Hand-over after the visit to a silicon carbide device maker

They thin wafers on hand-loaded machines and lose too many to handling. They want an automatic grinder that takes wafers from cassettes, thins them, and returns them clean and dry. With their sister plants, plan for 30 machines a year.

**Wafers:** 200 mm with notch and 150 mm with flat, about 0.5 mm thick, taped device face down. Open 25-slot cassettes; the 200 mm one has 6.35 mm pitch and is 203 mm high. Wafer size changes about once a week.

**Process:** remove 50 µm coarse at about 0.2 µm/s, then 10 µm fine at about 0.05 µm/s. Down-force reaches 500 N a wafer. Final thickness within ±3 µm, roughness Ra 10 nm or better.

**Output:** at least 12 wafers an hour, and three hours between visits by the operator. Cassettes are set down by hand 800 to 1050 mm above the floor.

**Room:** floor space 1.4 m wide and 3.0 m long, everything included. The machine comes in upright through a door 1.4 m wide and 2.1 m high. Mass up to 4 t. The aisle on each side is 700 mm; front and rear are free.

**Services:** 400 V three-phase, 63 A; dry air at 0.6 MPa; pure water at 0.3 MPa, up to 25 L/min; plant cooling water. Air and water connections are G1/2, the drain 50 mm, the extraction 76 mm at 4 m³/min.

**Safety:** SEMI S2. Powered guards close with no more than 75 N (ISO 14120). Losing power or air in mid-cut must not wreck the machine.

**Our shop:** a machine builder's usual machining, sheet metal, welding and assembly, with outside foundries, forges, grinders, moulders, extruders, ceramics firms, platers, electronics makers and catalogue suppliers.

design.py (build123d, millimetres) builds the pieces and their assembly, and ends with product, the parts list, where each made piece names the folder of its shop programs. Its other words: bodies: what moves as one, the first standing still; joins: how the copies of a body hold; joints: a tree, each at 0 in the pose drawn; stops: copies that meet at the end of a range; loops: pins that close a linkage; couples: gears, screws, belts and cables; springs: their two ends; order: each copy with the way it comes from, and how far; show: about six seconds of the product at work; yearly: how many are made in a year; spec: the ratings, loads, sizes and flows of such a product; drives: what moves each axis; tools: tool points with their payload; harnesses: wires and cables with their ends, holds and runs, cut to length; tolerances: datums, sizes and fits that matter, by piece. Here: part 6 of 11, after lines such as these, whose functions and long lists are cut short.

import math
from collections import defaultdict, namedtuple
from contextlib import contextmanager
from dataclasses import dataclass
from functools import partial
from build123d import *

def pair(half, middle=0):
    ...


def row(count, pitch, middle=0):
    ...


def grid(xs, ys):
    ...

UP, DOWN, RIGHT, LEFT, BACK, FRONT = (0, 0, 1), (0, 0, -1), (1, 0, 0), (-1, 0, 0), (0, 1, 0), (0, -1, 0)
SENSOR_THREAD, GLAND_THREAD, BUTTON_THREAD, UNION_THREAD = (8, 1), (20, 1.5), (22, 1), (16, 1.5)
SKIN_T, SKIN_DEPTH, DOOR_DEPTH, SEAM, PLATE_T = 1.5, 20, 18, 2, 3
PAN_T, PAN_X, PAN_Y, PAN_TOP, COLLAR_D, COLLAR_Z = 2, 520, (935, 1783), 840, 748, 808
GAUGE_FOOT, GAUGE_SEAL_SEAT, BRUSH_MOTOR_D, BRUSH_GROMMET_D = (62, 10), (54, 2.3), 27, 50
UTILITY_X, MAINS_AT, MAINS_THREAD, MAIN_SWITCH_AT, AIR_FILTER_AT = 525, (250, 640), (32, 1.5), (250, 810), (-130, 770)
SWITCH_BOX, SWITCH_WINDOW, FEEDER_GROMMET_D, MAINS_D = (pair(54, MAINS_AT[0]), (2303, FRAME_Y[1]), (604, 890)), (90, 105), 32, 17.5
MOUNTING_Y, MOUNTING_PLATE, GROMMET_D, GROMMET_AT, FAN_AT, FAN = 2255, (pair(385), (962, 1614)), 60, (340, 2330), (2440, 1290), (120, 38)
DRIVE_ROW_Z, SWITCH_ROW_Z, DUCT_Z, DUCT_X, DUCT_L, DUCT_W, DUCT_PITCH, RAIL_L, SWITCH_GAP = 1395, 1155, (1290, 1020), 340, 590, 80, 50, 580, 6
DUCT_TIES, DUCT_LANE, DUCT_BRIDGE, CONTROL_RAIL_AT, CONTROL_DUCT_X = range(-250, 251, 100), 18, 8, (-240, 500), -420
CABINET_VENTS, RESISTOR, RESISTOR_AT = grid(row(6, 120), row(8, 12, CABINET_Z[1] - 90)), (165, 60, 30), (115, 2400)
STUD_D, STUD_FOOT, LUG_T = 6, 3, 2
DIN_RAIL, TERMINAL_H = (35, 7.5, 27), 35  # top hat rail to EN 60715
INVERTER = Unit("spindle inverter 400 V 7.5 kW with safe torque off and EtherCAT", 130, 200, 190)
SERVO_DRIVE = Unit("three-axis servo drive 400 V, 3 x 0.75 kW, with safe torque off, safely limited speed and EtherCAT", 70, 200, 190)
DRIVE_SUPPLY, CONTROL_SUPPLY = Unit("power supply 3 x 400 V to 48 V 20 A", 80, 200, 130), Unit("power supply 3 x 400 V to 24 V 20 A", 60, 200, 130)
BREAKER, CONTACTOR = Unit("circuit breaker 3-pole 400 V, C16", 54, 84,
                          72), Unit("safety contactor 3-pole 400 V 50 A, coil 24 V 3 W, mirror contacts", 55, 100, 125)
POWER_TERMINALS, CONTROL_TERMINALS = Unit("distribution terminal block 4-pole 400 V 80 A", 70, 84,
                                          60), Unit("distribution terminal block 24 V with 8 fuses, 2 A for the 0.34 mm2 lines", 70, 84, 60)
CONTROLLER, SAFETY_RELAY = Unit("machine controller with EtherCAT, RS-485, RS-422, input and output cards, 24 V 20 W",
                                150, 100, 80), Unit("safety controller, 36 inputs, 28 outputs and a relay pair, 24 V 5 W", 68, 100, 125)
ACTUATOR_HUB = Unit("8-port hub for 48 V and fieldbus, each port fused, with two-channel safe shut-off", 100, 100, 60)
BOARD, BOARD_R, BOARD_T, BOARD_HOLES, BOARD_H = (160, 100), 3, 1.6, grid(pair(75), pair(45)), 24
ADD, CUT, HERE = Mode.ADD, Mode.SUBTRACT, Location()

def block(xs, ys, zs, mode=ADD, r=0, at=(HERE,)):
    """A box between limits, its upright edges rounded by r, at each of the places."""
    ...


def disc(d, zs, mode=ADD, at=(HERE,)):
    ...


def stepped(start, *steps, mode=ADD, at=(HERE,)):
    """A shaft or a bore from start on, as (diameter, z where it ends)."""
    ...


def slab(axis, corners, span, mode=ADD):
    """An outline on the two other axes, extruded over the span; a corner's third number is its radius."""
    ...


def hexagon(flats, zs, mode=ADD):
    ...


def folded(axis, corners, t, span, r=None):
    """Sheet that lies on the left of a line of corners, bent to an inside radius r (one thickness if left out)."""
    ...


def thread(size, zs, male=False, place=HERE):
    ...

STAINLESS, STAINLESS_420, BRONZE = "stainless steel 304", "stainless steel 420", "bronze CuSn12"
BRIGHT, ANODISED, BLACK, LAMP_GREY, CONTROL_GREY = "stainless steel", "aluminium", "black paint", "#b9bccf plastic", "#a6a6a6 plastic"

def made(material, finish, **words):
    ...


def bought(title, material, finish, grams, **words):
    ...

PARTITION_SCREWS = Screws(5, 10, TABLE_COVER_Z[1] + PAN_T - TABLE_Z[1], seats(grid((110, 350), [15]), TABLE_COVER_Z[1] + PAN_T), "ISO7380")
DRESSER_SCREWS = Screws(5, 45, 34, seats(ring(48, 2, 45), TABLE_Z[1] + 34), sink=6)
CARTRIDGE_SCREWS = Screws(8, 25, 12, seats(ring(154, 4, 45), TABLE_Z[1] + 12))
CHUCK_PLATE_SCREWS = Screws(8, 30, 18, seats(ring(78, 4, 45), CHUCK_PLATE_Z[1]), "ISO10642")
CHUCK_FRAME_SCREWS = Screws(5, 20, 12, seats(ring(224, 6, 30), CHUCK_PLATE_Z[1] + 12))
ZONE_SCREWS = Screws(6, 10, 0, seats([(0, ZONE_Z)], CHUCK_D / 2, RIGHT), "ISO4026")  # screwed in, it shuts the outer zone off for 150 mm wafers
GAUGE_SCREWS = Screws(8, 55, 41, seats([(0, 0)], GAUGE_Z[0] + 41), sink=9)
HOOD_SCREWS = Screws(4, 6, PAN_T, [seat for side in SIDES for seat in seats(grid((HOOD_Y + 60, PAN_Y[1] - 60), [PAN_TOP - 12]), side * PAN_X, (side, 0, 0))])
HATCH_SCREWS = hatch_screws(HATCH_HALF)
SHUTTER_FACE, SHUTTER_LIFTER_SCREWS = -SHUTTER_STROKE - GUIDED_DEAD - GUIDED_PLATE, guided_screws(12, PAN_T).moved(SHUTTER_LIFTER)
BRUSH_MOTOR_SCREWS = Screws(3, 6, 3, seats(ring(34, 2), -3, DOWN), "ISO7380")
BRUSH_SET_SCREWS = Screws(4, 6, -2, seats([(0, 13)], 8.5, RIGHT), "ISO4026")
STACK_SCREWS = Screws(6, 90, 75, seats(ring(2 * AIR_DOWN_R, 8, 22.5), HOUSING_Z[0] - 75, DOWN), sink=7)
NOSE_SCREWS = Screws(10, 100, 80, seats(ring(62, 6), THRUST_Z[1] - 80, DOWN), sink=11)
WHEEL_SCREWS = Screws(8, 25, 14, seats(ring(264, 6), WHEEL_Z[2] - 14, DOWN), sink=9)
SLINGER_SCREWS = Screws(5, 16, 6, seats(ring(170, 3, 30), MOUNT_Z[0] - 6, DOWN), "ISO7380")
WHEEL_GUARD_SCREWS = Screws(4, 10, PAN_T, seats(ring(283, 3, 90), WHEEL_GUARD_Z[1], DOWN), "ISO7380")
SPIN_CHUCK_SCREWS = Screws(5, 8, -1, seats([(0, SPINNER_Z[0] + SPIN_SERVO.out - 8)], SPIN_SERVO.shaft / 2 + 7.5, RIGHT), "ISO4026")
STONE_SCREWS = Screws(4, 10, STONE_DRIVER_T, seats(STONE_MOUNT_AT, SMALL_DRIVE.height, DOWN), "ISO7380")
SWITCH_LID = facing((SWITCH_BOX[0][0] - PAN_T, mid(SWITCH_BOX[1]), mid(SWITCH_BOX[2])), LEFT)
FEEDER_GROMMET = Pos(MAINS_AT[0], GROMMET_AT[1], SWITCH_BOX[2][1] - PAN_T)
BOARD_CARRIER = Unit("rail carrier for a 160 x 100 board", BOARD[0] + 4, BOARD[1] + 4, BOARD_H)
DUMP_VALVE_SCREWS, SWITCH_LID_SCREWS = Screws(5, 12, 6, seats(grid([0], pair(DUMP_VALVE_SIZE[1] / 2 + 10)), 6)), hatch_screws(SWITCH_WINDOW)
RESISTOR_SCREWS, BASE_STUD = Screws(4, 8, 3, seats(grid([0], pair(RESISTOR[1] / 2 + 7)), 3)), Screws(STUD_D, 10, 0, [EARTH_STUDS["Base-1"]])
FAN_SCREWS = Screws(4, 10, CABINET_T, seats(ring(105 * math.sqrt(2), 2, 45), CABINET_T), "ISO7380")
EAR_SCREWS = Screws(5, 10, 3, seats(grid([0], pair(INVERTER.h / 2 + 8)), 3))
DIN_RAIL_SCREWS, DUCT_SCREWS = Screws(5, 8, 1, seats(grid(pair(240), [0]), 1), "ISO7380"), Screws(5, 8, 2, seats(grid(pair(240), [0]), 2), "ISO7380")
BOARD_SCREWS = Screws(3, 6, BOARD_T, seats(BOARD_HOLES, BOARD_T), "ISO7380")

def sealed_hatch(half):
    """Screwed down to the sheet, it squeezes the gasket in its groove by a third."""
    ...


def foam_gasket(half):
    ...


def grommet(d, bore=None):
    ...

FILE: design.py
@bought("sealing grommet 50 for 27 mm, EPDM", "rubber", "black rubber", 11)
def make_brush_grommet():
    return grommet(BRUSH_GROMMET_D, BRUSH_MOTOR_D)


@bought("sealing grommet 32 for 15 to 20 mm cable, IP67, EPDM", "rubber", "black rubber", 5)
def make_feeder_grommet():
    return grommet(FEEDER_GROMMET_D, MAINS_D + 0.5)


@bought("axial fan 120 x 38 with filter and finger guard, 170 m3/h, 24 V 5 W", "PBT", "black plastic", 300, threads=FAN_SCREWS.threads())
def make_cabinet_fan():
    size, depth = FAN
    with BuildPart() as fan:
        block(pair(size / 2), pair(size / 2), (-depth, 0), r=5)
        disc(size - 4, (-depth, 0), CUT)
        disc(50, (-depth, -4))
        block((0, size / 2), pair(3), (-depth, 3 - depth), at=[Rot(0, 0, angle) for angle in range(45, 360, 90)])
        block((0, size / 2 - 6), pair(14), pair(0.8), at=[Pos(0, 0, -depth / 2) * Rot(0, 0, angle) * Rot(40, 0, 0) for angle in range(0, 360, 72)])
        FAN_SCREWS.tap()
    return fan.part


MAIN_SWITCH_TITLE = "main switch 3-pole 400 V 63 A with earth terminal, lockable handle, 22 mm mounting"


@bought(MAIN_SWITCH_TITLE, "PA6", CONTROL_GREY, 380, threads=[thread(BUTTON_THREAD, (0, 16), male=True)])
def make_main_switch():
    with BuildPart() as switch:
        block(pair(36), pair(40), (-110, 0), r=4)
        disc(BUTTON_THREAD[0], (0, 16))
    return switch.part


@bought("lockable rotary handle for a main switch, M22", "PA6", "#d4102a plastic", 70, threads=[thread(BUTTON_THREAD, (PLATE_T, 20))])
def make_main_switch_handle():
    with BuildPart() as handle:
        disc(64, (PLATE_T, 26))
        block(pair(7), pair(30), (26, 48), r=5)
        disc(BUTTON_THREAD[0], (PLATE_T, 20), CUT)
    return handle.part


@made(STAINLESS, BRIGHT)
def make_switch_box():
    """Seam welded to the utility plate, it shuts the main switch and the incoming cores off from hands and water."""
    xs, (front, back), (low, top) = SWITCH_BOX
    with BuildPart() as box:
        folded("X", [(back, top), (front, top), (front, low), (back, low)], PAN_T, xs)
        disc(FEEDER_GROMMET_D, (0, PAN_T), CUT, [FEEDER_GROMMET])
    return box.part


def switch_box_wall(x):
    _, (front, back), (low, top) = SWITCH_BOX
    slab("X", [(back, top), (front, top, 2 * PAN_T), (front, low, 2 * PAN_T), (back, low)], (x, x + PAN_T))


@made(STAINLESS, BRIGHT)
def make_switch_box_side():
    with BuildPart() as side:
        switch_box_wall(SWITCH_BOX[0][1])
    return side.part


@made(STAINLESS, BRIGHT)
def make_switch_box_rim():
    with BuildPart() as rim:
        switch_box_wall(SWITCH_BOX[0][0] - PAN_T)
        block(*map(pair, SWITCH_WINDOW), (-PAN_T, 0), CUT, 10, [SWITCH_LID])
        SWITCH_LID_SCREWS.moved(SWITCH_LID).tap()
    return rim.part


@made("PC V0", "clear")
def make_switch_box_lid():
    return sealed_hatch(SWITCH_WINDOW)


@made("foam", "black rubber")  # closed-cell EPDM
def make_switch_box_gasket():
    return foam_gasket(SWITCH_WINDOW)


@bought("cable gland M32 x 1.5", "brass", "chrome", 90, threads=[thread(MAINS_THREAD, (PLATE_T, -8), male=True)])
def make_mains_gland():
    with BuildPart() as gland:
        stepped(-8, (MAINS_THREAD[0], PLATE_T), (35, 32))
        hexagon(38, (PLATE_T, 9))
        disc(18, (-8, 32), CUT)
    return gland.part


@bought("lock nut M32 x 1.5", "brass", "chrome", 12, threads=[thread(MAINS_THREAD, (0, -5))])
def make_mains_gland_nut():
    with BuildPart() as nut:
        hexagon(38, (-5, 0))
        disc(MAINS_THREAD[0], (-5, 0), CUT)
    return nut.part


@bought(f"top hat rail 35 x 7.5 x {RAIL_L}", "steel", "zinc steel", 190)
def make_din_rail():
    width, height, crown = DIN_RAIL
    with BuildPart() as rail:
        block(pair(RAIL_L / 2), pair(crown / 2), (0, height))
        block(pair(RAIL_L / 2), pair(width / 2), (height - 1, height))
        block(pair(RAIL_L / 2), pair(crown / 2 - 1), (1, height), CUT)
        DIN_RAIL_SCREWS.clear()
    return rail.part


@bought(f"slotted wiring duct 80 x 80 x {DUCT_L}", "PVC", "#8f959b plastic", 330)
def make_wiring_duct():
    with BuildPart() as duct:
        block(pair(DUCT_L / 2), pair(DUCT_W / 2), (0, 10))
        block(pair(4), pair(DUCT_W / 2), (0, DUCT_W), at=grid(row(round(DUCT_L / DUCT_PITCH), DUCT_PITCH), [0]))
        block(pair(DUCT_L / 2), pair(DUCT_W / 2 - 2), (DUCT_SCREWS.grip, DUCT_W), CUT)
        block(pair(8), pair(4), (0, DUCT_BRIDGE), at=grid(DUCT_TIES, pair(DUCT_LANE)))  # bridges for ties
        block(pair(6), pair(4), (DUCT_SCREWS.grip, DUCT_BRIDGE - 2), CUT, at=grid(DUCT_TIES, pair(DUCT_LANE)))
        DUCT_SCREWS.clear()
    return duct.part


def plate_unit(unit):
    """A drive or supply: finned heat sink, display, and an ear at each end."""
    _, w, h, d = unit
    with BuildPart() as case:
        block(pair(w / 2), pair(h / 2), (0, d), r=3)
        block(pair(w / 2 - 5), pair(h / 2 + 15), (0, EAR_SCREWS.grip), r=3)
        block(pair(2), (h / 2 - 12, h / 2), (8, d - 40), CUT, at=grid(row(w // 10 - 1, 10), [0]))
        block(pair(w / 2 - 12), (h / 2 - 60, h / 2 - 25), (d - 1.5, d), CUT, 2)
        EAR_SCREWS.clear()
    return case.part


@bought(INVERTER.title, "aluminium and PC", "#2f3338 plastic", 3900)
def make_spindle_inverter():
    return plate_unit(INVERTER)


@bought("braking resistor 56 ohm in an aluminium case with terminals, 800 V, 25 kJ a stop", "aluminium", ANODISED, 520)
def make_braking_resistor():
    length, width, height = RESISTOR
    with BuildPart() as resistor:
        block(pair(length / 2), pair(width / 2), (0, height), r=2)
        block(pair(length / 2 - 10), pair(width / 2 + 14), (0, RESISTOR_SCREWS.grip), r=3)
        block(pair(length / 2), pair(1.5), (height - 3, height), CUT, at=grid([0], row(6, 8)))
        RESISTOR_SCREWS.clear()
    return resistor.part


def earth_post(shank):
    """Two ring lugs lie between its bare foot and its nut."""
    nut = STUD_FOOT + 2 * LUG_T
    with BuildPart() as stud:
        disc(STUD_D, (-shank, nut + 9))
        disc(14, (0, STUD_FOOT))
        disc(12, (nut, nut + 1.5))
        hexagon(10, (nut, nut + 6.5))
    return stud.part


@bought("weld-on earth stud M6 with nut and lock washer", "steel", "zinc steel", 10)
def make_earth_stud():
    return earth_post(0)


@bought("screw-in earth stud M6 with nut and lock washer", "steel", "zinc steel", 12, threads=[thread(STUD_D, (0, -BASE_STUD.length), male=True)])
def make_base_earth_stud():
    return earth_post(BASE_STUD.length)


@bought(SERVO_DRIVE.title, "aluminium and PC", "#2f3338 plastic", 2300)
def make_servo_drive():
    return plate_unit(SERVO_DRIVE)


@bought(DRIVE_SUPPLY.title, "aluminium", ANODISED, 1900)
def make_drive_supply():
    return plate_unit(DRIVE_SUPPLY)


@bought(CONTROL_SUPPLY.title, "aluminium", ANODISED, 1100)
def make_control_supply():
    return plate_unit(CONTROL_SUPPLY)


def rail_foot(unit, top):
    """Its spring clips catch behind the rail's lips."""
    width, height, _ = DIN_RAIL
    block(pair(unit.w / 2), pair(unit.h / 2), (height - 3, top), r=2)
    block(pair(unit.w / 2), pair(width / 2), (height - 1, height), CUT)
    block(pair(unit.w / 2), pair(width / 2 - 0.5), (0, height), CUT)


def busbar_pins(breakers, thick, mode=ADD):
    block(pair(2), (BREAKER.h / 2 - 12, BREAKER.h / 2), pair(thick / 2, 20), mode, at=grid([x for middle in breakers for x in row(3, 17, middle)], [0]))


def rail_unit(unit, toggle=False):
    _, w, h, d = unit
    with BuildPart() as case:
        rail_foot(unit, d - 14)
        block(pair(w / 2), pair(22.5), (d - 14, d), r=2)
        disc(6, (d - 20, d), CUT, grid(row(w // 17, 17), pair(h / 2 - 9)))  # terminal screws
        if toggle:
            block(pair(w / 2 - 4), (2, 9), (d, d + 9), r=2)
            busbar_pins([0], 1.95, CUT)  # spring contacts
    return case.part


@bought(BREAKER.title, "PA6", "#e4e4e0 plastic", 350)
def make_circuit_breaker():
    return rail_unit(BREAKER, toggle=True)


@bought("plug-in comb busbar 3-pole 16 mm2, 63 A, for three breakers", "copper", "#e4e4e0 plastic", 110)
def make_comb_busbar():
    with BuildPart() as comb:
        block(pair(87), (BREAKER.h / 2, BREAKER.h / 2 + 15), (10, 26), r=1)
        busbar_pins(row(3, BREAKER.w + SWITCH_GAP), 2)
    return comb.part


@bought(CONTACTOR.title, "PA6", "#4a4f55 plastic", 950)
def make_contactor():
    return rail_unit(CONTACTOR)


@bought(POWER_TERMINALS.title, "PA6", CONTROL_GREY, 260)
def make_power_terminals():
    return rail_unit(POWER_TERMINALS)


@bought(CONTROL_TERMINALS.title, "PA6", "#d9822b plastic", 180)
def make_control_terminals():
    return rail_unit(CONTROL_TERMINALS)


@bought(CONTROLLER.title, "PC", "#4a4f55 plastic", 750)
def make_machine_controller():
    return rail_unit(CONTROLLER)


@bought(SAFETY_RELAY.title, "PC", "#e3c928 plastic", 330)
def make_safety_controller():
    return rail_unit(SAFETY_RELAY)


@bought(ACTUATOR_HUB.title, "PC", "#2f3338 plastic", 400)
def make_actuator_hub():
    return rail_unit(ACTUATOR_HUB)


@bought(BOARD_CARRIER.title, "PA6", "#3f8f5a plastic", 120, threads=BOARD_SCREWS.threads(Pos(0, 0, -BOARD_H)))
def make_board_carrier():
    with BuildPart() as carrier:
        rail_foot(BOARD_CARRIER, BOARD_H - 8)
        disc(7, (BOARD_H - 8, BOARD_H), at=BOARD_HOLES)
        BOARD_SCREWS.tap(Pos(0, 0, -BOARD_H))
    return carrier.part


@made("FR4", "green plastic")
def make_interface_board():
    with BuildPart() as board:
        block(pair(BOARD[0] / 2), pair(BOARD[1] / 2), (0, BOARD_T), r=BOARD_R)
        disc(3.2, (0, BOARD_T), CUT, BOARD_HOLES)
    return board.part


# ---- Assembly: each copy's place, body and step ----
PLACES, BODIES = defaultdict(list), defaultdict(list, frame=[])
ORDER, JOINS, JOINTS, STOPS, DRIVES, COUPLES, LOOPS, SPRINGS = [], [], [], [], [], [], [], []
FITTED = {}  # the copy of each tray, duct, fitting and electric unit, by its use
SCREW_NAMES = {"ISO4762": "Cap screw", "ISO7380": "Button screw", "ISO10642": "Flush screw", "ISO4026": "Set screw"}
# A size of screw that meets water or slurry anywhere is stainless throughout
WET_SIZES = {(screws.standard, screws.d, screws.length) for screws in (
    CARTRIDGE_SCREWS, CHUCK_PLATE_SCREWS, CHUCK_FRAME_SCREWS, ZONE_SCREWS, PARTITION_SCREWS, DRESSER_SCREWS, GAUGE_SCREWS, HOOD_SCREWS, HATCH_SCREWS,
    SHUTTER_LIFTER_SCREWS, STACK_SCREWS, NOSE_SCREWS, WHEEL_SCREWS, SLINGER_SCREWS, WHEEL_GUARD_SCREWS, BRUSH_MOTOR_SCREWS, BRUSH_SET_SCREWS,
    STONE_SCREWS, SPIN_CHUCK_SCREWS)}


def copy_of(name, place=HERE, body="frame"):
    PLACES[name].append(place)
    BODIES[body].append(f"{name}-{len(PLACES[name])}")
    return BODIES[body][-1]


def step(names, way=UP, travel=40, then=(), **how):
    """then."""
    how.update({"path": [[travel * c for c in way], *map(list, then)]} if then else {})
    ORDER.append({"put": list(names), **({} if {"path", "in_place"} & set(how) else {"from": list(way), "travel": travel}), **how})
    return names


def put(name, place=HERE, body="frame", **how):
    return step([copy_of(name, place, body)], **how)[0]


def put_unit(place, names, bodies, **how):
    """The parts of a bought unit, each on its body."""
    return step([copy_of(name, place, body) for name, body in zip(names, bodies)], **how)


@contextmanager
def aside(name, **how):
    """What is put within is built on the bench, and goes in as one."""
    first = len(ORDER)
    yield
    ORDER[first:] = [{"group": name, "steps": ORDER[first:]}]
    step([f"@{name}"], **how)
